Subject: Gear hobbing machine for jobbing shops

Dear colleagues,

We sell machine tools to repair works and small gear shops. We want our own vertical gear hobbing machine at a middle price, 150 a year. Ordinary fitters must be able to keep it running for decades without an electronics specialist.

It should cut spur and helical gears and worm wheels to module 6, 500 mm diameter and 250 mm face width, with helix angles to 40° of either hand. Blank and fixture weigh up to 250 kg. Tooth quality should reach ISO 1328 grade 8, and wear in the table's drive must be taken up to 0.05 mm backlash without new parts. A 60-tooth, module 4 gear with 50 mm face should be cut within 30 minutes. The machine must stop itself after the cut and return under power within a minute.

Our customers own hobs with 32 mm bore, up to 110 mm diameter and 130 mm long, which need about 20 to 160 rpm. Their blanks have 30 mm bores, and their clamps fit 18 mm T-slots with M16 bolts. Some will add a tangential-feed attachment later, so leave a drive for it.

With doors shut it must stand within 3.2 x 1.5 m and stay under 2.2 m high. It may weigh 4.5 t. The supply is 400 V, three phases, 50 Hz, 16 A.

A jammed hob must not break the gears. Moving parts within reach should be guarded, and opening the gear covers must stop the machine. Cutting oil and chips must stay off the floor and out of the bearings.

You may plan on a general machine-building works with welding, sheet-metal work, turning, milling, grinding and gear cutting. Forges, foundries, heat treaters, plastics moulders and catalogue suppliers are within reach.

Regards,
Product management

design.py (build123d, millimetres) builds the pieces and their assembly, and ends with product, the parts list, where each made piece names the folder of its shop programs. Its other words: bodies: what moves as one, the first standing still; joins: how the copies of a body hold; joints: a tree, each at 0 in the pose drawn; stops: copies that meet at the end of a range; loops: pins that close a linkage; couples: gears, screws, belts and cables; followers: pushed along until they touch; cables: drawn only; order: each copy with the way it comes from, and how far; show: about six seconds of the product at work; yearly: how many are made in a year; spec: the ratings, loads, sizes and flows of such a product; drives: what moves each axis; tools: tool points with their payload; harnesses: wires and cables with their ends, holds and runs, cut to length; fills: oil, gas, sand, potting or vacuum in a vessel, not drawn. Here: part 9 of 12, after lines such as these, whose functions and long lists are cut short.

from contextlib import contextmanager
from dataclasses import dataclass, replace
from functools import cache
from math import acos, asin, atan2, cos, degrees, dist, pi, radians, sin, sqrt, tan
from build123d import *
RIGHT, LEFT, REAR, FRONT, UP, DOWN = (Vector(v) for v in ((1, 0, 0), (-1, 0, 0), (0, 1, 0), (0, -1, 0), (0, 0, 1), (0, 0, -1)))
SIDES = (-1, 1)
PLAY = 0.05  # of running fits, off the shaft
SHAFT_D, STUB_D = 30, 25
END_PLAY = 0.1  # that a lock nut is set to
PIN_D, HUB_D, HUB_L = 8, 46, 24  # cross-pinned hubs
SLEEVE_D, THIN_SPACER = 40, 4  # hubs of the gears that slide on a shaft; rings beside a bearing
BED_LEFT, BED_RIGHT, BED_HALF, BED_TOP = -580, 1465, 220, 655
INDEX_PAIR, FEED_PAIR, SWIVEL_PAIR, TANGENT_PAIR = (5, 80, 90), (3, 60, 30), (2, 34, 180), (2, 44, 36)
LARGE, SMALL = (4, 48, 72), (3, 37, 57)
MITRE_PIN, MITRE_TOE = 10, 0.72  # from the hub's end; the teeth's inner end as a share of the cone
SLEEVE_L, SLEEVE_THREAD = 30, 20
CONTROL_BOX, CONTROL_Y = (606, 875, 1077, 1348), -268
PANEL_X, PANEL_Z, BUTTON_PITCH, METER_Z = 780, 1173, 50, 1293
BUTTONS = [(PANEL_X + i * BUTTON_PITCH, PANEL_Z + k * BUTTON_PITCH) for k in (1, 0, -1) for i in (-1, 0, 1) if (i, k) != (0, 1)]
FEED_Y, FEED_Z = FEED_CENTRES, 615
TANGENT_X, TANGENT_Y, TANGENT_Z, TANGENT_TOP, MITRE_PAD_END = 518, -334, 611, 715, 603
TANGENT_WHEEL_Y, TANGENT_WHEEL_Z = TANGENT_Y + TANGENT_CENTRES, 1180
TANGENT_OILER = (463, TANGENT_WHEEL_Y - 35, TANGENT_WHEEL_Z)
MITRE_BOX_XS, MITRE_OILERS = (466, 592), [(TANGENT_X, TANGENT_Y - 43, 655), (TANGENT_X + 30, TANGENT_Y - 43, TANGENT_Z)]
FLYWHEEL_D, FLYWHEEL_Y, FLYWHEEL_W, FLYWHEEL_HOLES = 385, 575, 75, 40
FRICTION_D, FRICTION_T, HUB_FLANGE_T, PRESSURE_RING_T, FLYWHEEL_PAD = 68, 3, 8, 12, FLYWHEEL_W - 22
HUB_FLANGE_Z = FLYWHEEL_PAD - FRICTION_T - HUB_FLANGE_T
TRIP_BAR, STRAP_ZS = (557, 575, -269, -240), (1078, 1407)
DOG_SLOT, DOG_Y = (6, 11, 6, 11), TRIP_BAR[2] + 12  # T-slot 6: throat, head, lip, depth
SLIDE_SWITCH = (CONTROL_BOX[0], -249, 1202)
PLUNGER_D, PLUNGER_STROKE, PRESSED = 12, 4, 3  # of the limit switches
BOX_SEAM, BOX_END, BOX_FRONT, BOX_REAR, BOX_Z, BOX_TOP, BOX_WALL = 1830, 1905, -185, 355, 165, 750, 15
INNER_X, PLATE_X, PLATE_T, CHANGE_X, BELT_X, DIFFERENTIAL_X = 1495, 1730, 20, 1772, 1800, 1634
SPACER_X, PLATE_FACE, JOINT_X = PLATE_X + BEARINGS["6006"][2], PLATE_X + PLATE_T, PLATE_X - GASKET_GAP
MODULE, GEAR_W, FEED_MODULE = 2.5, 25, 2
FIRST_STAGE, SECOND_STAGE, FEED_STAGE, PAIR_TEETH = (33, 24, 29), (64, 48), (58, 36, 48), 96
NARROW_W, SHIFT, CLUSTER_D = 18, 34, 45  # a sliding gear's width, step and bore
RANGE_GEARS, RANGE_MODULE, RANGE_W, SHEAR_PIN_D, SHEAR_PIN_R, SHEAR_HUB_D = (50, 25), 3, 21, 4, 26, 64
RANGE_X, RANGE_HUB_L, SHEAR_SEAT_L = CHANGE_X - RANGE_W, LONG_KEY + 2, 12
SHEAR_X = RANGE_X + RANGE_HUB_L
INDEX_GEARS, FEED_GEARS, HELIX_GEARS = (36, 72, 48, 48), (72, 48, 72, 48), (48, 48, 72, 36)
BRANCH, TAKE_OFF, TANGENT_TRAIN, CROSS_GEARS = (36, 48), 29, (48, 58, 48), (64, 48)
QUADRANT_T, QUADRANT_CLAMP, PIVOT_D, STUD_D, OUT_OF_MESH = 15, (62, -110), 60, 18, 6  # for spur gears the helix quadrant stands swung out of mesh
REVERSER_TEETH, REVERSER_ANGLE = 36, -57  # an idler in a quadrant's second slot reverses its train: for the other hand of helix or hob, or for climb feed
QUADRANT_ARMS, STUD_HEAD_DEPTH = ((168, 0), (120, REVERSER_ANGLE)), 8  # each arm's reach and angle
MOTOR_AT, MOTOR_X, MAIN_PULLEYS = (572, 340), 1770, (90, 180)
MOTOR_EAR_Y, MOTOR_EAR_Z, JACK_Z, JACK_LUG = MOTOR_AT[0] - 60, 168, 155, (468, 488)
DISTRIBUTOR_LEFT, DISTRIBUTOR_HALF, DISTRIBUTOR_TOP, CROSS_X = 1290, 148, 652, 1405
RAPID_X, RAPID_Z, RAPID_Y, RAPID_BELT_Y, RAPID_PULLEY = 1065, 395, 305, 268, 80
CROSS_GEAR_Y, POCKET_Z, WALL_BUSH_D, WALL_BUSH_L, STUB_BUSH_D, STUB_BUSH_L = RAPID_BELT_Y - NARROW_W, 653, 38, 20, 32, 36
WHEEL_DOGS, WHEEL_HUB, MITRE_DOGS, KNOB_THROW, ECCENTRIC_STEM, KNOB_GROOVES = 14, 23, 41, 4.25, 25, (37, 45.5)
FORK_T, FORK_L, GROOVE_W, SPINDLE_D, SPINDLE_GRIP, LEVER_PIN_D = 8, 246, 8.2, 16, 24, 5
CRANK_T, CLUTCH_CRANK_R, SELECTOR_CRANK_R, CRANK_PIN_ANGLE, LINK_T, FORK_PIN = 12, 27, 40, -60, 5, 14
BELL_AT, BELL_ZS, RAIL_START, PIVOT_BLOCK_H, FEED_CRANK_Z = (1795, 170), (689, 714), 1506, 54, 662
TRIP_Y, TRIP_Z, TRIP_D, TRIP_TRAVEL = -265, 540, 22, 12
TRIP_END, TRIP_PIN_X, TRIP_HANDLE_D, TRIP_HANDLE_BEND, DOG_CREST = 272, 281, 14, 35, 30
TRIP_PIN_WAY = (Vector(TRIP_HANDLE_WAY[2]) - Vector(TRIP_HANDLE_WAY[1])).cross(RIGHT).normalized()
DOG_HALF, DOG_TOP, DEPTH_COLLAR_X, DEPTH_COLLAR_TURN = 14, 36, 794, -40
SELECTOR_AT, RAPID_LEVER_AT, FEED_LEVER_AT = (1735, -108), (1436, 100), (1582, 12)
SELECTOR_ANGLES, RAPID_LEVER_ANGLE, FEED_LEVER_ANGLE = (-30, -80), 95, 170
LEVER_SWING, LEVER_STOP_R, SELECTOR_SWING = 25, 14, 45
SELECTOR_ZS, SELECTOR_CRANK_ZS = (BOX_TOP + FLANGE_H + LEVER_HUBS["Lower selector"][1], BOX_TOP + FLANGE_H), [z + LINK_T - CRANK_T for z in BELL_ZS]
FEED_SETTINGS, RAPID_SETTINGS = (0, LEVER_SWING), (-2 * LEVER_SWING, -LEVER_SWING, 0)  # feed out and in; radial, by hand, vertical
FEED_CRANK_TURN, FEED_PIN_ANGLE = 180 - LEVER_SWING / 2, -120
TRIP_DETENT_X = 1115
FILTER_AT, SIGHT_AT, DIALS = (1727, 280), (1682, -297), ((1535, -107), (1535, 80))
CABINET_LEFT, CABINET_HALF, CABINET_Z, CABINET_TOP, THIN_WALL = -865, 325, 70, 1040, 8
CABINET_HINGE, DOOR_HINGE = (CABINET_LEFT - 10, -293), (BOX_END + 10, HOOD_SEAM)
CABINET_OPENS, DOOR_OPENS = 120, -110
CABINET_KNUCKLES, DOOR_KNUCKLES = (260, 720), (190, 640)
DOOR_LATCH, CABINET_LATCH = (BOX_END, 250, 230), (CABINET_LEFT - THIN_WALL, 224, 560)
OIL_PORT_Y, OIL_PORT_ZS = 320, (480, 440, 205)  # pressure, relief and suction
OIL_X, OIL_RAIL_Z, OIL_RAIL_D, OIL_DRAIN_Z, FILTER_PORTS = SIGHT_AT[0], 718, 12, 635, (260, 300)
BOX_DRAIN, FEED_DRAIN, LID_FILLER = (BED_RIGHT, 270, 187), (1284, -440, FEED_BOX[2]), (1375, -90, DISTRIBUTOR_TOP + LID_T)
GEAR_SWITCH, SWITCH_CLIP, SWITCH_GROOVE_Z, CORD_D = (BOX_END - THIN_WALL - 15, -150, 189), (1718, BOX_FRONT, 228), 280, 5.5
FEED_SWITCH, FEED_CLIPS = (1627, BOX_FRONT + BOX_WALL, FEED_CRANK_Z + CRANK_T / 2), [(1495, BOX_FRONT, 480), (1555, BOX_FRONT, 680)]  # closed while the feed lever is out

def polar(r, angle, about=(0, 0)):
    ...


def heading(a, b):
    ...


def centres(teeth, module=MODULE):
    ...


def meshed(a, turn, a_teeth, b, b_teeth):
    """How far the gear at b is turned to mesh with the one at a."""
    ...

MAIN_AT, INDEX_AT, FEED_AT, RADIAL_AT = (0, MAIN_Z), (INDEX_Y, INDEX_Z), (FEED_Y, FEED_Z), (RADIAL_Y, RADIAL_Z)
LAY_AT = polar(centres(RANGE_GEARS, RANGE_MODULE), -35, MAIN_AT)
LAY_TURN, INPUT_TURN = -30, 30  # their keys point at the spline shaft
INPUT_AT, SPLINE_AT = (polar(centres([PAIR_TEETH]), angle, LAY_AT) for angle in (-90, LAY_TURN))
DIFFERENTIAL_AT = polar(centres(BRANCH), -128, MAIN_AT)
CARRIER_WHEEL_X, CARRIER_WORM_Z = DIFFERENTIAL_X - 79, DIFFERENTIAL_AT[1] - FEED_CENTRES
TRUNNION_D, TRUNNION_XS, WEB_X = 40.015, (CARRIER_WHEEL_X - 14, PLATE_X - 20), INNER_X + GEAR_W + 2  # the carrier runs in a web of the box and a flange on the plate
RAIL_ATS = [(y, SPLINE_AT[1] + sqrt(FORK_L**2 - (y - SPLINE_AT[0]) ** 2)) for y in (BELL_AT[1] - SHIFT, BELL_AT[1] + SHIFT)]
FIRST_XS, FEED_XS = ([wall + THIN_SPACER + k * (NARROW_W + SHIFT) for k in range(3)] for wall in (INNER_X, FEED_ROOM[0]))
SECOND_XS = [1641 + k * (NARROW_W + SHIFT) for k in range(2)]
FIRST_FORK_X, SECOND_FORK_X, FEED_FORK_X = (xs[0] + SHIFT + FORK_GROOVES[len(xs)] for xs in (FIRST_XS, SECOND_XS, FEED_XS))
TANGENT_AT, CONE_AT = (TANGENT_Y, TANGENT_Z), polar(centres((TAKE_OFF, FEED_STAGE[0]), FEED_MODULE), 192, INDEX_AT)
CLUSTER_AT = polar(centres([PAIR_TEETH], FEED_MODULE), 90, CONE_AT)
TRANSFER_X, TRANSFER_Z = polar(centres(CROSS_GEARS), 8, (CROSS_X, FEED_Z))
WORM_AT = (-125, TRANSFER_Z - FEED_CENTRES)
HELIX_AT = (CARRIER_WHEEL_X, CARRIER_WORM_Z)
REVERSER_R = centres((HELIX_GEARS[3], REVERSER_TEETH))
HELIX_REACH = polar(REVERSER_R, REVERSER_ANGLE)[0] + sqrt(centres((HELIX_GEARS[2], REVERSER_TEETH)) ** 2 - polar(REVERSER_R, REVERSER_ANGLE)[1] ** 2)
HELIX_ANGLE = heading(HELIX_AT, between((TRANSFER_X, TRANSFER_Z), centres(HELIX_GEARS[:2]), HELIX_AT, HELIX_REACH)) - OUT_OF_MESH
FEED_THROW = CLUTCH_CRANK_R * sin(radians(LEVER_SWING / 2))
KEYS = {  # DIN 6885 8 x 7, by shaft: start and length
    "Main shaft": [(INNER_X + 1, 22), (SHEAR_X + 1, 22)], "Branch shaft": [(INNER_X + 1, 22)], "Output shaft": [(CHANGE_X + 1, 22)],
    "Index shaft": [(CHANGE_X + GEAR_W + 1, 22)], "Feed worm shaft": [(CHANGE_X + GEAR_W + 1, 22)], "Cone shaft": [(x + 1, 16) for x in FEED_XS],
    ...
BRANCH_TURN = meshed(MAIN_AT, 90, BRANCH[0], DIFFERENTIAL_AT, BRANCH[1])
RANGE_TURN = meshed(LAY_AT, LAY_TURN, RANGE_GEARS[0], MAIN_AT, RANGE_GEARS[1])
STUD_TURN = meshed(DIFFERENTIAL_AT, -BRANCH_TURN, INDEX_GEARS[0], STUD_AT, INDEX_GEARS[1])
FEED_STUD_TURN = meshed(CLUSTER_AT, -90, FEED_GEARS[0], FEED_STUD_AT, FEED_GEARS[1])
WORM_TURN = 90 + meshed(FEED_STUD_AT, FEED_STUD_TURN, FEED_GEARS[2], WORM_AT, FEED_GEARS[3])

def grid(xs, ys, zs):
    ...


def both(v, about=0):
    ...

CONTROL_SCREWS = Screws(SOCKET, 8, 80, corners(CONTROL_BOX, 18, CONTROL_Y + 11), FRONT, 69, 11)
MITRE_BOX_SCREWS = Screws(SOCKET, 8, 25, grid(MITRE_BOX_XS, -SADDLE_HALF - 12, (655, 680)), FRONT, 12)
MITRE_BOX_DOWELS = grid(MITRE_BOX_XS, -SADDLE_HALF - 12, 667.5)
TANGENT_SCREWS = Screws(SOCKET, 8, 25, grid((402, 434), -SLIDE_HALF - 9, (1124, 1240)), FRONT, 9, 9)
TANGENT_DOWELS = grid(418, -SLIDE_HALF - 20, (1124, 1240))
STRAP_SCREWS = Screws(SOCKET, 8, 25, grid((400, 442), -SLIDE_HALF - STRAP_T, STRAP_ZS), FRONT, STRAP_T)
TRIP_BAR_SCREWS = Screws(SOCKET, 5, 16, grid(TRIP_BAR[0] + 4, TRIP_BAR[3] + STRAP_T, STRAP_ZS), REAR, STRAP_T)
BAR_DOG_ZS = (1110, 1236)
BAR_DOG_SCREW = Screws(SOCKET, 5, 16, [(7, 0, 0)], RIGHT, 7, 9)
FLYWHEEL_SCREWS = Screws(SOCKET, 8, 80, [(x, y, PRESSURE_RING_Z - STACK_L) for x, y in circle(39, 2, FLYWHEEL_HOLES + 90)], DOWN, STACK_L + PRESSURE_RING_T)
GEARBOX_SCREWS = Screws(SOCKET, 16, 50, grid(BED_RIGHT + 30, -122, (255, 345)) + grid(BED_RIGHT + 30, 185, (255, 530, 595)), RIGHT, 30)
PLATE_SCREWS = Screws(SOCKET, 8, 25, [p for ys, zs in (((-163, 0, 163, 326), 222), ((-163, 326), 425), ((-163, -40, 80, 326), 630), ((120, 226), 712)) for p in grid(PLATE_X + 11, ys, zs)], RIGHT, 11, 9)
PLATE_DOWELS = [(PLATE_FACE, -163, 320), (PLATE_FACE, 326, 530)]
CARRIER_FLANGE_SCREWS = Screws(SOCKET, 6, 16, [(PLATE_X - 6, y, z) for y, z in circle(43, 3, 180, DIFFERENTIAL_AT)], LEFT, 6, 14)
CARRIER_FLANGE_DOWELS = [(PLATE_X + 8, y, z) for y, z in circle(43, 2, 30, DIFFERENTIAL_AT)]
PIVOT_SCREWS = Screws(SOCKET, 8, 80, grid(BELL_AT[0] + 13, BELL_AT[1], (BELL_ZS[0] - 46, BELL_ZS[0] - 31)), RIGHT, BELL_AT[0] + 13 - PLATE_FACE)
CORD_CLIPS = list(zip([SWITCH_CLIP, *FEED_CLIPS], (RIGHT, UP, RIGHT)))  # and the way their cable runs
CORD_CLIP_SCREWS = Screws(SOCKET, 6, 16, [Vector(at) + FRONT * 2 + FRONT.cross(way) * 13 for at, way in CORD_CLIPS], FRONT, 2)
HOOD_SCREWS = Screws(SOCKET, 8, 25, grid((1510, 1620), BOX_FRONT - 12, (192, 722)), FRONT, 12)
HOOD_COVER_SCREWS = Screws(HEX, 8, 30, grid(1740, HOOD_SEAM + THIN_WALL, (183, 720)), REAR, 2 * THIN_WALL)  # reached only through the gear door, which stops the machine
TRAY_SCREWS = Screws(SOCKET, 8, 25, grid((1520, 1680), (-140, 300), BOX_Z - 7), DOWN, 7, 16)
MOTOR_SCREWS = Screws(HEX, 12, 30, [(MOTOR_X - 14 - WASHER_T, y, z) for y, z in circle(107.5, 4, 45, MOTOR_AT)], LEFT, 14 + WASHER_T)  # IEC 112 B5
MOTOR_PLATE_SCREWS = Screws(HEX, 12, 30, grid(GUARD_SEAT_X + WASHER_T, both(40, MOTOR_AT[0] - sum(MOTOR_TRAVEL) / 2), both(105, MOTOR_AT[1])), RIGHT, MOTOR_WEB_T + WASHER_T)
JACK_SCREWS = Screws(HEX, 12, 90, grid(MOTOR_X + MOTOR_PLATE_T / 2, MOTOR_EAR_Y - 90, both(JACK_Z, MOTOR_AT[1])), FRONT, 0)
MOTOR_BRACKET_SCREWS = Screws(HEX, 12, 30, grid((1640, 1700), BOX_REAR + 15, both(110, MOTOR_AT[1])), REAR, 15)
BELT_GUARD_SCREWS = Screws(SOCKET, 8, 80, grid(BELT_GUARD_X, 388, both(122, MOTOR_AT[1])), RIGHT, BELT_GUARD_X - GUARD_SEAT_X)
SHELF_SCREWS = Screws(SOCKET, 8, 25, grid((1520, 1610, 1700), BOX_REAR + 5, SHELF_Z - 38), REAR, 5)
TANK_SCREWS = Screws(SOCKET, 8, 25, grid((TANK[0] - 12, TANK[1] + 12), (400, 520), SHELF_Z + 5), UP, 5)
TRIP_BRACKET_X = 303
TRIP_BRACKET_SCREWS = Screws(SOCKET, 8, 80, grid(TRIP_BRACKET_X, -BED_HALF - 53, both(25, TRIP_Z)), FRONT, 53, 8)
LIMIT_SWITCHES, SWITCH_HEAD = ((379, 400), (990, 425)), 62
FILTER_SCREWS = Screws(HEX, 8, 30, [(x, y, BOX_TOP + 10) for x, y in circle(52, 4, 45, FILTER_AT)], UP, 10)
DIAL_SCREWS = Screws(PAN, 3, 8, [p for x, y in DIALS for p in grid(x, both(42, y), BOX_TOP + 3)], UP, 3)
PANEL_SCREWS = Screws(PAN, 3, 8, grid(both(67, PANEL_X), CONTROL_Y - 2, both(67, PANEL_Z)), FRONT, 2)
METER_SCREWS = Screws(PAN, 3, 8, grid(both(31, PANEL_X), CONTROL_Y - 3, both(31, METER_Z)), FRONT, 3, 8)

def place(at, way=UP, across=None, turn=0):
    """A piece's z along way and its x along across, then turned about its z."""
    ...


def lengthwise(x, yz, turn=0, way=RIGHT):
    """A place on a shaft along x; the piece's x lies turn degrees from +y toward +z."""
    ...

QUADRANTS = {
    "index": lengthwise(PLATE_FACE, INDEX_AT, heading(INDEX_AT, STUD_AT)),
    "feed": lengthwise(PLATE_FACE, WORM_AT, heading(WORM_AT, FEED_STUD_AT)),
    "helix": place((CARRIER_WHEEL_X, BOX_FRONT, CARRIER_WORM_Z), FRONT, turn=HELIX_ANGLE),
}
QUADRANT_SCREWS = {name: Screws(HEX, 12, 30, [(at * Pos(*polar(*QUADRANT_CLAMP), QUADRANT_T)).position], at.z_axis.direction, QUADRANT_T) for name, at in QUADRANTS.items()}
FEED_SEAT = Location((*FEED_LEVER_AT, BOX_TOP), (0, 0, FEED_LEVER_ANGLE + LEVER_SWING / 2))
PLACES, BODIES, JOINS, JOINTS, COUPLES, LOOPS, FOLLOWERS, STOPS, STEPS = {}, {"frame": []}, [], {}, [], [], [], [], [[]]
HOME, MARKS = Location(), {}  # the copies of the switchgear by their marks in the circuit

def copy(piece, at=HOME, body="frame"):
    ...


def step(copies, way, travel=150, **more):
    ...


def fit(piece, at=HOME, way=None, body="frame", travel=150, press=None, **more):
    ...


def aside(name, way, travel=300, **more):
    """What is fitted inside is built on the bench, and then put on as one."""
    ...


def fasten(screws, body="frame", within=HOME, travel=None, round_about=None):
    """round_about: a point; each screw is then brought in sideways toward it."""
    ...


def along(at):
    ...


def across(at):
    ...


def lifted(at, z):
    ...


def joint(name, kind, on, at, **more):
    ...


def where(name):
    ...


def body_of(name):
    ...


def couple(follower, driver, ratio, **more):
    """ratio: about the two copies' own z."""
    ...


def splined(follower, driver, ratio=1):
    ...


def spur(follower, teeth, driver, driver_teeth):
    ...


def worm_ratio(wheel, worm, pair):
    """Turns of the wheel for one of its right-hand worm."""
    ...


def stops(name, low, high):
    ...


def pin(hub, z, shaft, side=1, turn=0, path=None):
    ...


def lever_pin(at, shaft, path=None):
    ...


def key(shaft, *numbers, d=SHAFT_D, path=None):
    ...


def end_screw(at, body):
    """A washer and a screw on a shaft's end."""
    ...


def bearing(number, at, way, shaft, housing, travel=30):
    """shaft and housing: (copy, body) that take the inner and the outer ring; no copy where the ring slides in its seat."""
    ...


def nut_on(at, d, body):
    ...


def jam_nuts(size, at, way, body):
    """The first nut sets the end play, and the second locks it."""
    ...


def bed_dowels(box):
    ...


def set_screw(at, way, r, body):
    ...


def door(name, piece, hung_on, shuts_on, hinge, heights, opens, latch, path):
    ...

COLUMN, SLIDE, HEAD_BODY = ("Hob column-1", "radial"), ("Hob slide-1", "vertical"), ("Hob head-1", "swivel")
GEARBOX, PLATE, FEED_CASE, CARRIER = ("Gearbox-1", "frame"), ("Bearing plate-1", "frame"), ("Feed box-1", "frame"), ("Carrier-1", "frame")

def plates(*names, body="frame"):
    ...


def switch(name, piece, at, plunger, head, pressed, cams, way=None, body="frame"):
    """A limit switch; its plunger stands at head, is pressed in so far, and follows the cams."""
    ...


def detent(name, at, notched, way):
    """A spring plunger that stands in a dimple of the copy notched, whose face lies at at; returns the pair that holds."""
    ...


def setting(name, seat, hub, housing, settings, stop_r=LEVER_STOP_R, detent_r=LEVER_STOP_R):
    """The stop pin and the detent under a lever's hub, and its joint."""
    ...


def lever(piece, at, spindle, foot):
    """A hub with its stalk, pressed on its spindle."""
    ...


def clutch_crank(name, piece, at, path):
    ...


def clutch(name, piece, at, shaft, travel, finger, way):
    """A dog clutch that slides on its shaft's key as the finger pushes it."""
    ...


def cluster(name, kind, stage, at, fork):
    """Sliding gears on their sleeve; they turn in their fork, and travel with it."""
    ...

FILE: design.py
def fit_transfer():
    """The feed's worm, and the transfer shaft with the feed lever's clutch and switch."""
    at = place(FEED_SWITCH, REAR)
    switch("feed switch", "Plunger switch", at, "Switch plunger", lifted(at, 5), PRESSED, ["Feed crank-1"], [REAR * 70, DOWN * 100, RIGHT * 400])
    turn = meshed((-FEED_Z, -CROSS_X), 0, CROSS_GEARS[1], (-TRANSFER_Z, -TRANSFER_X), CROSS_GEARS[0])
    at, worm_at = place((TRANSFER_X, 0, TRANSFER_Z), REAR, DOWN, turn), lengthwise(0, WORM_AT, WORM_TURN)
    name, back = joint("transfer shaft", "hinge", "frame", at), at * Rot(180, 0, 0)
    with aside(driver := "feed worm shaft", RIGHT, 380):
        shaft = fit("Feed worm shaft", worm_at, body=driver)
        pin(worm := fit("Feed worm", lifted(worm_at, TRANSFER_X), RIGHT, driver, 350), 25 + HUB_L / 2, shaft)
        pin(fit("Collar", lengthwise(PLATE_X, WORM_AT, WORM_TURN, LEFT), RIGHT, driver), HUB_L / 2, shaft)
    fit("Stub bush", lifted(back, WHEEL_HUB - WORM_AT[0]), FRONT, press="Gearbox-1")
    wheel = fit("Clutch wheel", lifted(at, WORM_AT[0]) * Rot(0, 0, -turn), [UP * 8, REAR * 70, RIGHT * 60, DOWN * 110, RIGHT * 400], joint("transfer wheel", "hinge", "frame", at))
    couple(wheel, worm, worm_ratio(wheel, worm, FEED_PAIR))
    clutch("feed clutch", "Feed clutch", lifted(back, -FEED_LEVER_AT[1] - FEED_THROW), name, round(2 * FEED_THROW, 1), "Dowel 8x20-9", [REAR * 60, DOWN * 100, RIGHT * 400])
    with aside(name, REAR, 600):
        key(shaft := fit("Transfer shaft", at, body=name))
    fit("Wall bush", lifted(back, END_PLAY - CROSS_GEAR_Y), REAR, press="Gearbox-1")
    key(shaft, 1)
    gear = fit("Transfer gear", lifted(at, CROSS_GEAR_Y), [REAR * 20, Vector(BED_RIGHT - TRANSFER_X, 0, POCKET_Z - TRANSFER_Z), LEFT * 100], name)
    end_screw(lifted(at, RAPID_BELT_Y), name)
    fit("Sealing cap 55", lifted(back, -BOX_REAR), REAR, press="Gearbox-1")
    spur(gear, CROSS_GEARS[0], MARKS["cross gear"], CROSS_GEARS[1])
    pin(fit("Gear stub", lifted(back, -BOX_FRONT), FRONT, name), HUB_L / 2 + 4, shaft)
    crank_at = Location((*FEED_LEVER_AT, FEED_CRANK_Z), (0, 0, FEED_CRANK_TURN))
    clutch_crank("feed lever", "Feed crank", crank_at, [RIGHT * 60, REAR * 30, DOWN * 68, RIGHT * 300])
    setting("feed lever", FEED_SEAT, "Feed lever-1", "Gearbox-1", FEED_SETTINGS)
    foot = crank_at * Rot(0, 0, FEED_PIN_ANGLE)
    lever_pin(lifted(foot, CRANK_T / 2), lever("Feed lever", FEED_SEAT * Rot(0, 0, -LEVER_SWING / 2), "Feed spindle", foot), [across(foot) * 32, DOWN * 130, RIGHT * 400])


def fit_speed_gears():
    """Input, spline and lay shaft go in together, with both forks."""
    at = lengthwise(0, SPLINE_AT, INPUT_TURN + 180)
    spline, sliding = fit("Spline shaft", at, body="spline shaft"), []
    for name, stage, xs, turn, way in (("triple", FIRST_STAGE, FIRST_XS, INPUT_TURN, LEFT), ("double", SECOND_STAGE, SECOND_XS, LAY_TURN, RIGHT)):
        with aside(name + " cluster", way):
            sliding.append(cluster(name + " cluster", "speed", stage, lengthwise(xs[0] + SHIFT, SPLINE_AT, turn + 180), name + " rail"))
    with aside(name := "input shaft", across(at)):
        key(fit("Input shaft", at := lengthwise(0, INPUT_AT, INPUT_TURN), body=name), 0, 1, 2)
        first = [fit(f"Speed gear {teeth}", lifted(at, x), LEFT, name, 200) for teeth, x in zip(FIRST_STAGE[::-1], FIRST_XS[::-1])][::-1]
        fit("Bearing spacer", lifted(at, INNER_X), LEFT, name)
    at = lengthwise(0, LAY_AT, LAY_TURN)
    with aside(name := "lay shaft", -across(at)):
        key(fit("Lay shaft", at, body=name), 0, 1)
        second = [fit(f"Speed gear {teeth}", lengthwise(x + NARROW_W, LAY_AT, LAY_TURN, LEFT), RIGHT, name, 200) for teeth, x in zip(SECOND_STAGE, SECOND_XS)]
    (triple, upper), (double, lower) = sliding
    spur(lower[1], PAIR_TEETH - SECOND_STAGE[1], second[1], SECOND_STAGE[1])
    splined(spline, double)
    splined(triple, spline)
    spur(first[1], FIRST_STAGE[1], upper[1], PAIR_TEETH - FIRST_STAGE[1])
    for name, rail_at, x, way, reach in zip(("triple rail", "double rail"), RAIL_ATS, (FIRST_FORK_X, SECOND_FORK_X), (RIGHT, LEFT), (SHIFT, 0)):
        at, blade = lengthwise(0, rail_at, 90), lengthwise(x, SPLINE_AT, heading(SPLINE_AT, rail_at))
        with aside(joint(name, "slide", "frame", at, range=[-SHIFT, reach]), across(blade)):
            hub = fit("Fork hub", lengthwise(x, rail_at, 90, way), body=name)
            JOINS.append([fit("Speed fork", blade, -way, name), hub, "weld"])
            lever_pin(lifted(where(hub), FORK_PIN), rail := fit("Shift rail", at, RIGHT, name, 250))
            stops(name, [rail, "Gearbox-1"], [fit("E-clip", lifted(at, PLATE_X - reach - 1.3), UP, name, 25), "Bearing plate-1"])


def fit_selectors():
    trains = list(zip(("upper", "lower"), ("triple rail", "double rail"), RAIL_ATS, BELL_ZS, SIDES))
    for (name, rail, (y, z), level, side), rod in zip(trains, ("Shift rail-1", "Shift rail-2")):
        fit("Dowel 8x50", Pos(BELL_AT[0], y, foot := level + LINK_T + 1 - 50), [UP * (z + SPINDLE_D / 2 + 0.2 - foot), RIGHT * 100], rail, press=rod)
        JOINTS[rail]["holds_by"] = detent(rail + " detent", place((PLATE_X + PLATE_T / 2, y + side * (SPINDLE_D - PLAY) / 2, z), FRONT * side), rod, REAR * side)
    cranks = [Pos(*SELECTOR_AT, z) for z in SELECTOR_CRANK_ZS]
    with aside("selector links", [UP * 7, RIGHT * 200]):
        for (name, rail, (y, _), z, side), piece, at in zip(trains, ("Clutch crank", "Tube crank"), cranks):
            selector, link, bell = (f"{name} {word}" for word in ("selector", "link", "bell crank"))
            ends = [Pos(x + SELECTOR_CRANK_R, v, z + LINK_T) for x, v in (SELECTOR_AT, BELL_AT)]
            joint(selector, "hinge", "frame", at, range=[min(side, 0) * SELECTOR_SWING, SELECTOR_SWING])
            fit(piece, at, UP if side > 0 else None, selector)
            fit("Bell crank", place((*BELL_AT, z + LINK_T * (side < 0)), UP * side), UP, joint(bell, "hinge", "frame", Pos(*BELL_AT, z)))
            fit("Selector link", ends[0] * Rot(0, 0, heading(SELECTOR_AT, BELL_AT)), UP, joint(link, "hinge", selector, ends[0]))
            for end_at, body in zip(ends, (selector, bell)):
                fit("Link screw", end_at, UP, body, 20)
            LOOPS.append({"between": [link, bell], "at": list(ends[1].position), "axis": list(UP)})
            LOOPS.append({"between": [bell, rail], "type": "slot", "at": [BELL_AT[0], y, z], "axis": list(UP), "along": list(REAR)})
            stops(selector, *[stop["between"] for stop in STOPS if stop["joint"] == rail][::-side])
        fit("Pivot block", way=DOWN)
        fit("Pivot screw", Pos(*BELL_AT, BELL_ZS[0]), UP)
    fasten(PIVOT_SCREWS)
    fit("Selector flange", Pos(*SELECTOR_AT, BOX_TOP), UP, press="Gearbox-1")
    upper, lower = (at * Rot(0, 0, CRANK_PIN_ANGLE) for at in cranks)
    hubs = [Location((*SELECTOR_AT, z), (0, 0, angle)) for z, angle in zip(SELECTOR_ZS, SELECTOR_ANGLES)]
    lever("Lower selector", hubs[1], "Selector tube", lower)
    set_screw(lifted(lower, CRANK_T / 2), across(lower), (STUB_D - PLAY) / 2, "lower selector")
    lever_pin(lifted(upper, CRANK_T / 2), lever("Upper selector", hubs[0], "Selector spindle", upper))


def fit_differential():
    apex, branch, output = (DIFFERENTIAL_X, *DIFFERENTIAL_AT), "branch shaft", "output shaft"
    gear = fit(f"Change gear {BRANCH[1]}", lengthwise(INNER_X, DIFFERENTIAL_AT, BRANCH_TURN), [REAR * 115, RIGHT * 400], branch)
    bearing("6008", lengthwise(TRUNNION_XS[0], DIFFERENTIAL_AT, way=LEFT), RIGHT, CARRIER, GEARBOX, 330)
    with aside("differential", RIGHT, 380):
        carrier = fit("Carrier", lengthwise(DIFFERENTIAL_X, DIFFERENTIAL_AT, 90, LEFT))
        fit("Carrier wheel", lengthwise(CARRIER_WHEEL_X, DIFFERENTIAL_AT, -90), LEFT, press=carrier)
        with aside("differential gears", FRONT):
            sun = fit("Small mitre", lengthwise(DIFFERENTIAL_X, DIFFERENTIAL_AT, BRANCH_TURN, LEFT), body=branch)
            planets = [fit("Planet mitre", at := place(apex, way, turn=BRANCH_TURN), way, joint(name, "hinge", "frame", at)) for name, way in (("upper planet", UP), ("lower planet", DOWN))]
            other = fit("Small mitre", lengthwise(DIFFERENTIAL_X, DIFFERENTIAL_AT, -BRANCH_TURN), RIGHT, output)
        fit("Planet pin", Pos(Vector(apex) + DOWN * 50), UP, press=carrier)
        pin(sun, SMALL[2] - MITRE_PIN, shaft := fit("Branch shaft", lengthwise(0, DIFFERENTIAL_AT, BRANCH_TURN), LEFT, branch))
        key(shaft)
        pin(other, SMALL[2] - MITRE_PIN, shaft := fit("Output shaft", lengthwise(0, DIFFERENTIAL_AT, -BRANCH_TURN), RIGHT, output))
    for planet in planets:
        couple(planet, sun, -1)
    couple(other, planets[0], -1)
    at = place((CARRIER_WHEEL_X, DIFFERENTIAL_AT[0], CARRIER_WORM_Z), FRONT, UP)
    worm = fit("Feed worm", at, [DOWN * 40, RIGHT * 350])
    pin(worm, 25 + HUB_L / 2, fit("Carrier shaft", lifted(at, DIFFERENTIAL_AT[0] - BOX_FRONT), FRONT, travel=200), -1)
    return gear


def fit_quadrant(name, housing, *studs):
    """studs: the radius and angle of each on the quadrant."""
    at, way = QUADRANTS[name], along(QUADRANTS[name])
    pivot = fit("Quadrant pivot", at, way, press=housing)
    fit("Shaft seal 40", lifted(at, QUADRANT_T) * Rot(180, 0, 0), way, press=pivot)
    with aside(name + " quadrant", way):
        fit("Quadrant", at)
        for stud in (at * Rot(0, 0, angle) * Pos(r, 0) for r, angle in studs):
            fit("Hex bolt M12x90", stud * place(UP * STUD_HEAD_DEPTH, DOWN), -way)  # the slot holds its head by the flats
            fit("Stud sleeve", stud, way)
    fasten(QUADRANT_SCREWS[name])


def fit_gearbox():
    spots = {"main shaft": MAIN_AT, "lay shaft": LAY_AT, "input shaft": INPUT_AT, "feed worm shaft": WORM_AT, "branch shaft": DIFFERENTIAL_AT, "output shaft": DIFFERENTIAL_AT, "spline shaft": SPLINE_AT}
    main, lay, driven, feed, branch, output, spline = (joint(name, "hinge", "frame", lengthwise(PLATE_X, at)) for name, at in spots.items())
    spots |= {"index shaft": INDEX_AT, "cluster shaft": CLUSTER_AT}
    bed_dowels("Gearbox")
    with aside("gearbox", RIGHT, 450):
        box = fit("Gearbox")
        plates("Speed plate", "Lever plate")
        for at in DIALS:
            fit("Setting dial", Pos(*at, BOX_TOP), UP)
        fasten(DIAL_SCREWS)
        for at in grid(BED_RIGHT, OIL_PORT_Y, OIL_PORT_ZS):
            fit("Hose nipple", place(at, LEFT), LEFT, travel=30)
        for at, way in (((INNER_X, OIL_PORT_Y, OIL_PORT_ZS[0]), RIGHT), ((OIL_X, FILTER_PORTS[1], BOX_TOP - BOX_WALL), DOWN)):
            fit("Hose nipple", place(at, way), [way * 15, DOWN * 160, FRONT * 25, RIGHT * 450])
        fit("Hose nipple", place((OIL_X, BOX_FRONT, OIL_DRAIN_Z), FRONT), FRONT, travel=30)
        fit("Case plug", place(BOX_DRAIN, LEFT), LEFT)
        for at, way in CORD_CLIPS:
            fit("Cord clip", place(at, FRONT, way), FRONT, travel=15)
        fasten(CORD_CLIP_SCREWS)
        JOINS.append([fit("Oil rail", place((OIL_X, 0, OIL_RAIL_Z), REAR, DOWN), FRONT, travel=500), box, "glue"])  # retaining compound holds and seals it in both its seats
        fit("Shaft seal 30", lengthwise(BED_RIGHT, MAIN_AT), LEFT, press=box)
        for name in (main, lay, driven, feed, branch, spline):
            seat, sunk = lengthwise(INNER_X, spots[name], way=LEFT), THIN_SPACER * (name in (main, branch))
            bearing("6205" if name == spline else "6006", lifted(seat, sunk), RIGHT, (name.capitalize() + "-1", name), GEARBOX, 380)
            if sunk:  # it keeps the gear's hub off the outer ring
                fit("Bearing spacer", seat, RIGHT, name, 380)
        fit_transfer()
        gear = fit_differential()
        fit_quadrant("helix", box, (HELIX_REACH, 0), (REVERSER_R, REVERSER_ANGLE))
    fasten(GEARBOX_SCREWS, travel=480)
    with aside("main shaft", RIGHT, 1600):
        shaft = fit("Main shaft", lengthwise(0, MAIN_AT, 90), body=main)
        key(shaft)
        pinion = fit(f"Change gear {BRANCH[0]}", lengthwise(INNER_X, MAIN_AT, 90), RIGHT, main, 350)
        pin(fit("Collar", lengthwise(INNER_X + GEAR_W, MAIN_AT, 90), RIGHT, main, 350), HUB_L / 2, shaft)
        pin(fit("Collar", lengthwise(PLATE_X, MAIN_AT, 90, LEFT), RIGHT, main), HUB_L / 2, shaft)
    splined(shaft, "Large sliding mitre-1")
    spur(gear, BRANCH[1], pinion, BRANCH[0])
    with aside("speed gears", RIGHT, 380):
        fit_speed_gears()
    fit("Plate gasket", way=RIGHT, travel=200)
    with aside("bearing plate", RIGHT, 200):
        plate = fit("Bearing plate")
        for name, at in spots.items():
            if name != branch:
                bearing("6205" if name == spline else "6006", lengthwise(PLATE_X, at), LEFT, (name.capitalize() + "-1", name), PLATE)
        flange = fit("Carrier flange", lengthwise(0, DIFFERENTIAL_AT), LEFT)
        fasten(CARRIER_FLANGE_SCREWS)
        for at in CARRIER_FLANGE_DOWELS:
            fit("Dowel 6x14", place(at, LEFT), LEFT, press=plate)
        bearing("6008", lengthwise(TRUNNION_XS[1], DIFFERENTIAL_AT), LEFT, CARRIER, (flange, "frame"))
        for name in (main, lay, driven, output):
            fit("Shaft seal 40", lengthwise(PLATE_FACE, spots[name], way=LEFT), RIGHT, press=plate)
    for at in PLATE_DOWELS:
        fit("Dowel 12x30", place(at, LEFT), RIGHT, press=box)
    fasten(PLATE_SCREWS)
    fit_selectors()


def fit_range_gears():
    (a, b), lay, main = RANGE_GEARS, "Lay shaft-1", "Main shaft-1"
    for shaft in (lay, main):
        JOINS.append([fit("Bearing spacer", lifted(where(shaft), SPACER_X), RIGHT, body_of(shaft)), shaft, "glue"])  # it stays in its seal when the gears are changed over
        fit("Bearing spacer", lifted(where(shaft), SPACER_X + THIN_SPACER), RIGHT, body_of(shaft))
    key(lay, -1)
    driver = fit(f"Range gear {a}", lifted(where(lay), RANGE_X), RIGHT, body_of(lay))
    end_screw(lifted(where(lay), SHEAR_X), body_of(lay))
    gear = fit(f"Range gear {b}", lengthwise(RANGE_X, MAIN_AT, RANGE_TURN), RIGHT, body := body_of(main))
    key(main, -1)
    hub = fit("Shear hub", lifted(where(main), SHEAR_X), RIGHT, body)
    fit("Small pin", where(gear) * Pos(-SHEAR_PIN_R, 0, RANGE_HUB_L - 10), RIGHT, body, 40, hub)
    nut_on(lifted(where(main), SHEAR_X + GEAR_W - 1), 20, body)
    spur(driver, a, gear, b)

def fit_change_gears():
    def keyed(piece, shaft, width=GEAR_W, path=None):
        at, body, start = where(shaft), body_of(shaft), KEYS[shaft[:-2]][-1][0] - 1
        if start > PLATE_X:
            fit("Gear spacer", lifted(at, SPACER_X), RIGHT, body)
            fit("Bearing spacer", lifted(at, SPACER_X + GEAR_W), RIGHT, body)
        if start == CHANGE_X + GEAR_W:
            fit("Gear spacer", lifted(at, CHANGE_X), RIGHT, body)
        key(shaft, -1)
        return [fit(name, lifted(at, start + z), path or along(at), body) for name, z in ((piece, 0), ("Washer M20", width), ("Nut M20", width + 3))][0]

    def stud(name, at, teeth, turn, body="frame", path=None):
        """The two gears that run as one on a quadrant's stud, or an idler and its spacer."""
        hub = place((QUADRANTS[name] * Pos(*at, CHANGE_X - PLATE_FACE)).position, along(QUADRANTS[name]), turn=turn)
        way = path or along(hub)
        key(fit("Stud bush", hub, way, body if body == "frame" else joint(body, "hinge", "frame", hub)), *range(len(teeth)))
        gears = [fit(f"Change gear {z}", lifted(hub, k * GEAR_W), way, body) for k, z in enumerate(teeth)]
        if len(teeth) == 1:
            fit("Gear spacer", lifted(hub, GEAR_W), way, body)
        for piece, z in (("Large washer M12", 0), ("Nut M12", 3)):
            fit(piece, lifted(hub, 2 * GEAR_W + END_PLAY + z), [along(hub) * 28, *path[1:]] if path else way)
        return gears

    for name, teeth in (("index", INDEX_GEARS), ("feed", FEED_GEARS)):
        fit_quadrant(name, "Bearing plate-1", (centres(teeth[2:]), 0))
    last_pairs = []
    for name, driver, follower, teeth, turn in (("index", "Output shaft-1", "Index shaft-1", INDEX_GEARS, STUD_TURN), ("feed", "Cluster shaft-1", "Feed worm shaft-1", FEED_GEARS, FEED_STUD_TURN)):
        first = keyed(f"Change gear {teeth[0]}", driver)
        second, third = stud(name, (centres(teeth[2:]), 0), teeth[1:3], turn, name + " stud")
        spur(second, teeth[1], first, teeth[0])
        last_pairs.append((follower, teeth[3], third, teeth[2]))
    for follower, teeth, *driver in last_pairs:
        spur(keyed(f"Change gear {teeth}", follower), teeth, *driver)
    # For spur gears the helix gears stand still, and the carrier's worm locks it.
    # They turn with the feed of either axis, so a helical gear's depth is set by the handwheel
    a, b, c, d = HELIX_GEARS
    idler = polar(REVERSER_R, HELIX_ANGLE + REVERSER_ANGLE, HELIX_AT)
    turn = meshed(HELIX_AT, 90, d, idler, REVERSER_TEETH)
    keyed(f"Change gear {d}", "Carrier shaft-1", path=[FRONT * 52, UP * 90, FRONT * 250])
    stud("helix", polar(REVERSER_R, REVERSER_ANGLE), [REVERSER_TEETH], turn, path=[FRONT * 77, UP * 90, FRONT * 250])
    stud("helix", (HELIX_REACH, 0), (c, b), meshed(idler, turn, REVERSER_TEETH, polar(HELIX_REACH, HELIX_ANGLE, HELIX_AT), c))
    keyed(f"Change gear {a}", "Gear stub-1")
    fit_range_gears()
    pulley = keyed("Input pulley", "Input shaft-1", 28)
    # Main motor, guards and oil unit
    motor = lengthwise(MOTOR_X, MOTOR_AT, 90)
    rotor = joint("main rotor", "hinge", "frame", motor)
    with aside("motor bracket", REAR):
        fit("Motor bracket")
        for x, _, z in JACK_SCREWS.seats:
            fit("Nut M12", place((x, JACK_LUG[0], z), FRONT), FRONT, travel=20)
        fasten(JACK_SCREWS)
    fasten(MOTOR_BRACKET_SCREWS)
    with aside("main motor", [LEFT * 90, REAR * 400]):
        fit("Motor plate")
        step([copy("Main motor", motor), copy("Main motor shaft", motor, rotor)], LEFT, 90)
        for seat in MOTOR_SCREWS.seats:
            fit("Large washer M12", place(seat, RIGHT), UP if seat[2] > MOTOR_AT[1] else DOWN, travel=80)
        fasten(MOTOR_SCREWS, travel=200, round_about=(None, None, MOTOR_AT[1]))
        driver = fit("Motor pulley", at := lifted(motor, BELT_X - MOTOR_X), RIGHT, rotor)
        set_screw(lifted(at, -8), DOWN, 14, rotor)
    for seat in MOTOR_PLATE_SCREWS.seats:
        fit("Large washer M12", place(seat, LEFT), RIGHT, travel=20)
    fasten(MOTOR_PLATE_SCREWS)
    COUPLES.append({"follows": rotor, "drive": "input shaft", "between": [driver, pulley], "belt": fit("Main belt", lengthwise(BELT_X, (0, 0)), in_place="wound")})
    at = place(GEAR_SWITCH, RIGHT, REAR)
    switch("gear door switch", "Plunger switch", at, "Switch plunger", lifted(at, 5), PRESSED, ["Gear door-1"], RIGHT)
    fit("Hood", way=FRONT, travel=350)
    for name in [copy(HOOD_SCREWS.name, place(at, FRONT)) for at in HOOD_SCREWS.seats]:
        step([name], [FRONT * 60, RIGHT * 450])
    for piece, way, screws in (("Belt guard", RIGHT, BELT_GUARD_SCREWS), ("Drip tray", DOWN, TRAY_SCREWS), ("Shelf", UP, SHELF_SCREWS), ("Oil unit", UP, TANK_SCREWS)):
        fit(piece, way=way, travel=10 if way == DOWN else 350)
        fasten(screws)
    fit("Oil filter", Pos(*FILTER_AT, BOX_TOP), UP)
    fasten(FILTER_SCREWS)
    fit("Sight glass", Pos(*SIGHT_AT, BOX_TOP), UP)
    fit("Lock nut KM11", place((*SIGHT_AT, BOX_TOP - THIN_WALL), DOWN), [DOWN * 55, RIGHT * 350])
    fit("Hood cover", way=FRONT)
    fasten(HOOD_COVER_SCREWS, travel=300, round_about=(0, None, None))
    door("gear door", "Gear door", "Hood-1", "Gearbox-1", DOOR_HINGE, DOOR_KNUCKLES, DOOR_OPENS, place(DOOR_LATCH, RIGHT, DOWN), [UP * 22, REAR * 9, RIGHT * 200])


def fit_front():
    # Tangential feed shafts
    level, upright = lengthwise(TANGENT_X, TANGENT_AT, 90), place((TANGENT_X, *TANGENT_AT), UP, REAR)
    riding, rising = joint("tangent mitre", "hinge", "radial", level), joint("tangent upright", "hinge", "radial", upright)
    with aside("mitre box", [LEFT * 310, FRONT * 300]):
        box = fit("Mitre box", body="radial")
        gear = fit("Small mitre", upright, [DOWN * 30, REAR * 100], rising)
        pin(gear, SMALL[2] - MITRE_PIN, shaft := fit("Tangent upright", lifted(upright, -TANGENT_Z), UP, rising))
        sliding = fit("Small sliding mitre", level, RIGHT, riding)
        fit("Mitre bush", lifted(level, SMALL[1]), RIGHT, "radial", press=box)
        jam_nuts("KM8", lifted(level, SMALL[1] + SLEEVE_L + END_PLAY), RIGHT, riding)
        for at in MITRE_OILERS:
            fit("Oiler", place(at, FRONT), FRONT, "radial", 10)
    fasten(MITRE_BOX_SCREWS, "radial")
    for at in MITRE_BOX_DOWELS:
        fit("Dowel 8x20", place(at, REAR), FRONT, "radial", 25, COLUMN[0])
    worm_at, wheel_at = lifted(upright, TANGENT_WHEEL_Z - TANGENT_Z), lengthwise(TANGENT_X, (TANGENT_WHEEL_Y, TANGENT_WHEEL_Z), 180, LEFT)
    with aside("tangent housing", [UP * 177, FRONT * 250]):
        housing = fit("Tangent housing", body="vertical")
        wheel = fit("Tangent wheel", wheel_at, RIGHT, out := joint("tangent pinion", "hinge", "vertical", wheel_at))
        worm = copy("Tangent worm", worm_at, joint("tangent worm", "hinge", "vertical", worm_at))
        step([worm], DOWN, 110, lead=pi * TANGENT_PAIR[0], at=list(worm_at.position))
        fit("Lug bush", lifted(worm_at, -50 - PLAY), DOWN, "vertical", press=housing)
        fit("Tangent cap", lifted(wheel_at, -30), RIGHT, "vertical", press=housing)
        fit("Key 6x6x16", wheel_at * Pos(5.5, 0, TANGENT_X - 434), FRONT, out, 30, wheel)
        fit("Tangent pinion", lifted(wheel_at, TANGENT_X - 437 + PLAY), LEFT, out, press=wheel)
        fit("Oiler", Pos(TANGENT_X, TANGENT_WHEEL_Y, TANGENT_WHEEL_Z + 52), UP, "vertical")
        fit("Oiler", place(TANGENT_OILER, FRONT), FRONT, "vertical", 10)
    fasten(TANGENT_SCREWS, "vertical")
    for at in TANGENT_DOWELS:
        fit("Dowel 8x50", place(at, REAR), FRONT, "vertical", 55, "Hob slide-1")
    splined(sliding, "Tangent shaft-1")
    couple(gear, sliding, -1)
    splined(worm, shaft)
    couple(wheel, worm, worm_ratio(wheel, worm, TANGENT_PAIR))
    # The slide's trip and the control box
    for z in STRAP_ZS:
        fit("Trip strap", Pos(0, 0, z), [FRONT * 20, LEFT * 300], "vertical")
    fasten(STRAP_SCREWS, "vertical")
    with aside("trip bar", [FRONT * 4, UP * 700]):
        fit("Trip bar", body="vertical")
        for z in BAR_DOG_ZS:
            fit("T-nut", at := Pos(TRIP_BAR[1], DOG_Y, z), UP, "vertical", 450)
            fit("Bar dog", at, RIGHT, "vertical")
            fasten(BAR_DOG_SCREW, "vertical", at)
    fasten(TRIP_BAR_SCREWS, "vertical")
    with aside("control box", FRONT):
        fit("Control box", body="radial")
        fit("Button panel", way=FRONT, body="radial")
        fasten(PANEL_SCREWS, "radial")
        for piece, (x, z) in zip(["Signal lamp"] * 2 + ["Stop button"] + ["Push button"] * 5, BUTTONS):
            fit(piece, place((x, CONTROL_Y - 2, z), FRONT), FRONT, "radial")
            fit("Button nut", place((x, CONTROL_Y, z), REAR), REAR, "radial")
        at = place((PANEL_X, CONTROL_Y, METER_Z), FRONT)
        fit("Ammeter", at, FRONT, "radial")
        fasten(METER_SCREWS, "radial")
        at = place(SLIDE_SWITCH, LEFT, UP)
        switch("slide switch", "Plunger switch", at, "Switch plunger", lifted(at, 5), 0, ["Bar dog-1", "Bar dog-2"], LEFT, "radial")
    fasten(CONTROL_SCREWS, "radial")
    # The column's trip rod
    at = lengthwise(0, (TRIP_Y, TRIP_Z))
    name = joint("trip rod", "slide", "frame", at, range=list(both(TRIP_TRAVEL)))
    with aside("trip rod", [LEFT * 45, FRONT * 32, LEFT * 120, FRONT * 250]):
        rod = fit("Trip rod", at, body=name)
        for x in sorted([DEPTH_COLLAR_X, *(x for x, _ in LIMIT_SWITCHES)], reverse=True):
            seat = lifted(at, x) * Rot(0, 0, DEPTH_COLLAR_TURN * (x == DEPTH_COLLAR_X))
            fit(*(("Trip collar", seat) if x == DEPTH_COLLAR_X else ("Trip dog", Pos(seat.position))), LEFT, name, 850)
            set_screw(seat, -across(seat), TRIP_D / 2 - PLAY, name)
        bracket = fit("Trip bracket", way=LEFT)
        guide = fit("Dowel 6x14", place((TRIP_BRACKET_X, TRIP_Y + TRIP_D / 2 - 2.5, TRIP_Z), REAR), REAR, travel=50, press=bracket)
        fit("Trip handle", way=LEFT, body=name)
        fit("Small pin", place(Vector(TRIP_PIN_X, TRIP_Y, TRIP_Z) - TRIP_PIN_WAY * 10, TRIP_PIN_WAY), TRIP_PIN_WAY, name, 30, rod)
    fasten(TRIP_BRACKET_SCREWS)
    JOINTS[name]["holds_by"] = detent("trip detent", place((TRIP_DETENT_X, TRIP_Y, TRIP_Z + TRIP_D / 2 - PLAY), DOWN), rod, UP)
    stops(name, [rod, guide], [rod, "Feed box-1"])
    FOLLOWERS.append({"joint": name, "between": ["Trip dog-1", "Striker-2"], "pushed": True})


def fit_flywheel(at, body="flywheel"):
    back = along(at)
    fit("Flywheel hub", at, body=body)
    fit("Friction disc", lifted(at, HUB_FLANGE_Z + HUB_FLANGE_T), back, body)
    fit("Flywheel", at, back, body)
    fit("Friction disc", lifted(at, HUB_FLANGE_Z - FRICTION_T), -back, body)
    fit("Pressure ring", at, -back, body)
    for seat in FLYWHEEL_SCREWS.seats:
        fit("Disc springs", at * Pos(seat), -back, body)
    fasten(FLYWHEEL_SCREWS, body, at)
    for x, y, _ in FLYWHEEL_SCREWS.seats:
        fit("Nut M8", at * Pos(x, y, FLYWHEEL_W), back, body, 20)
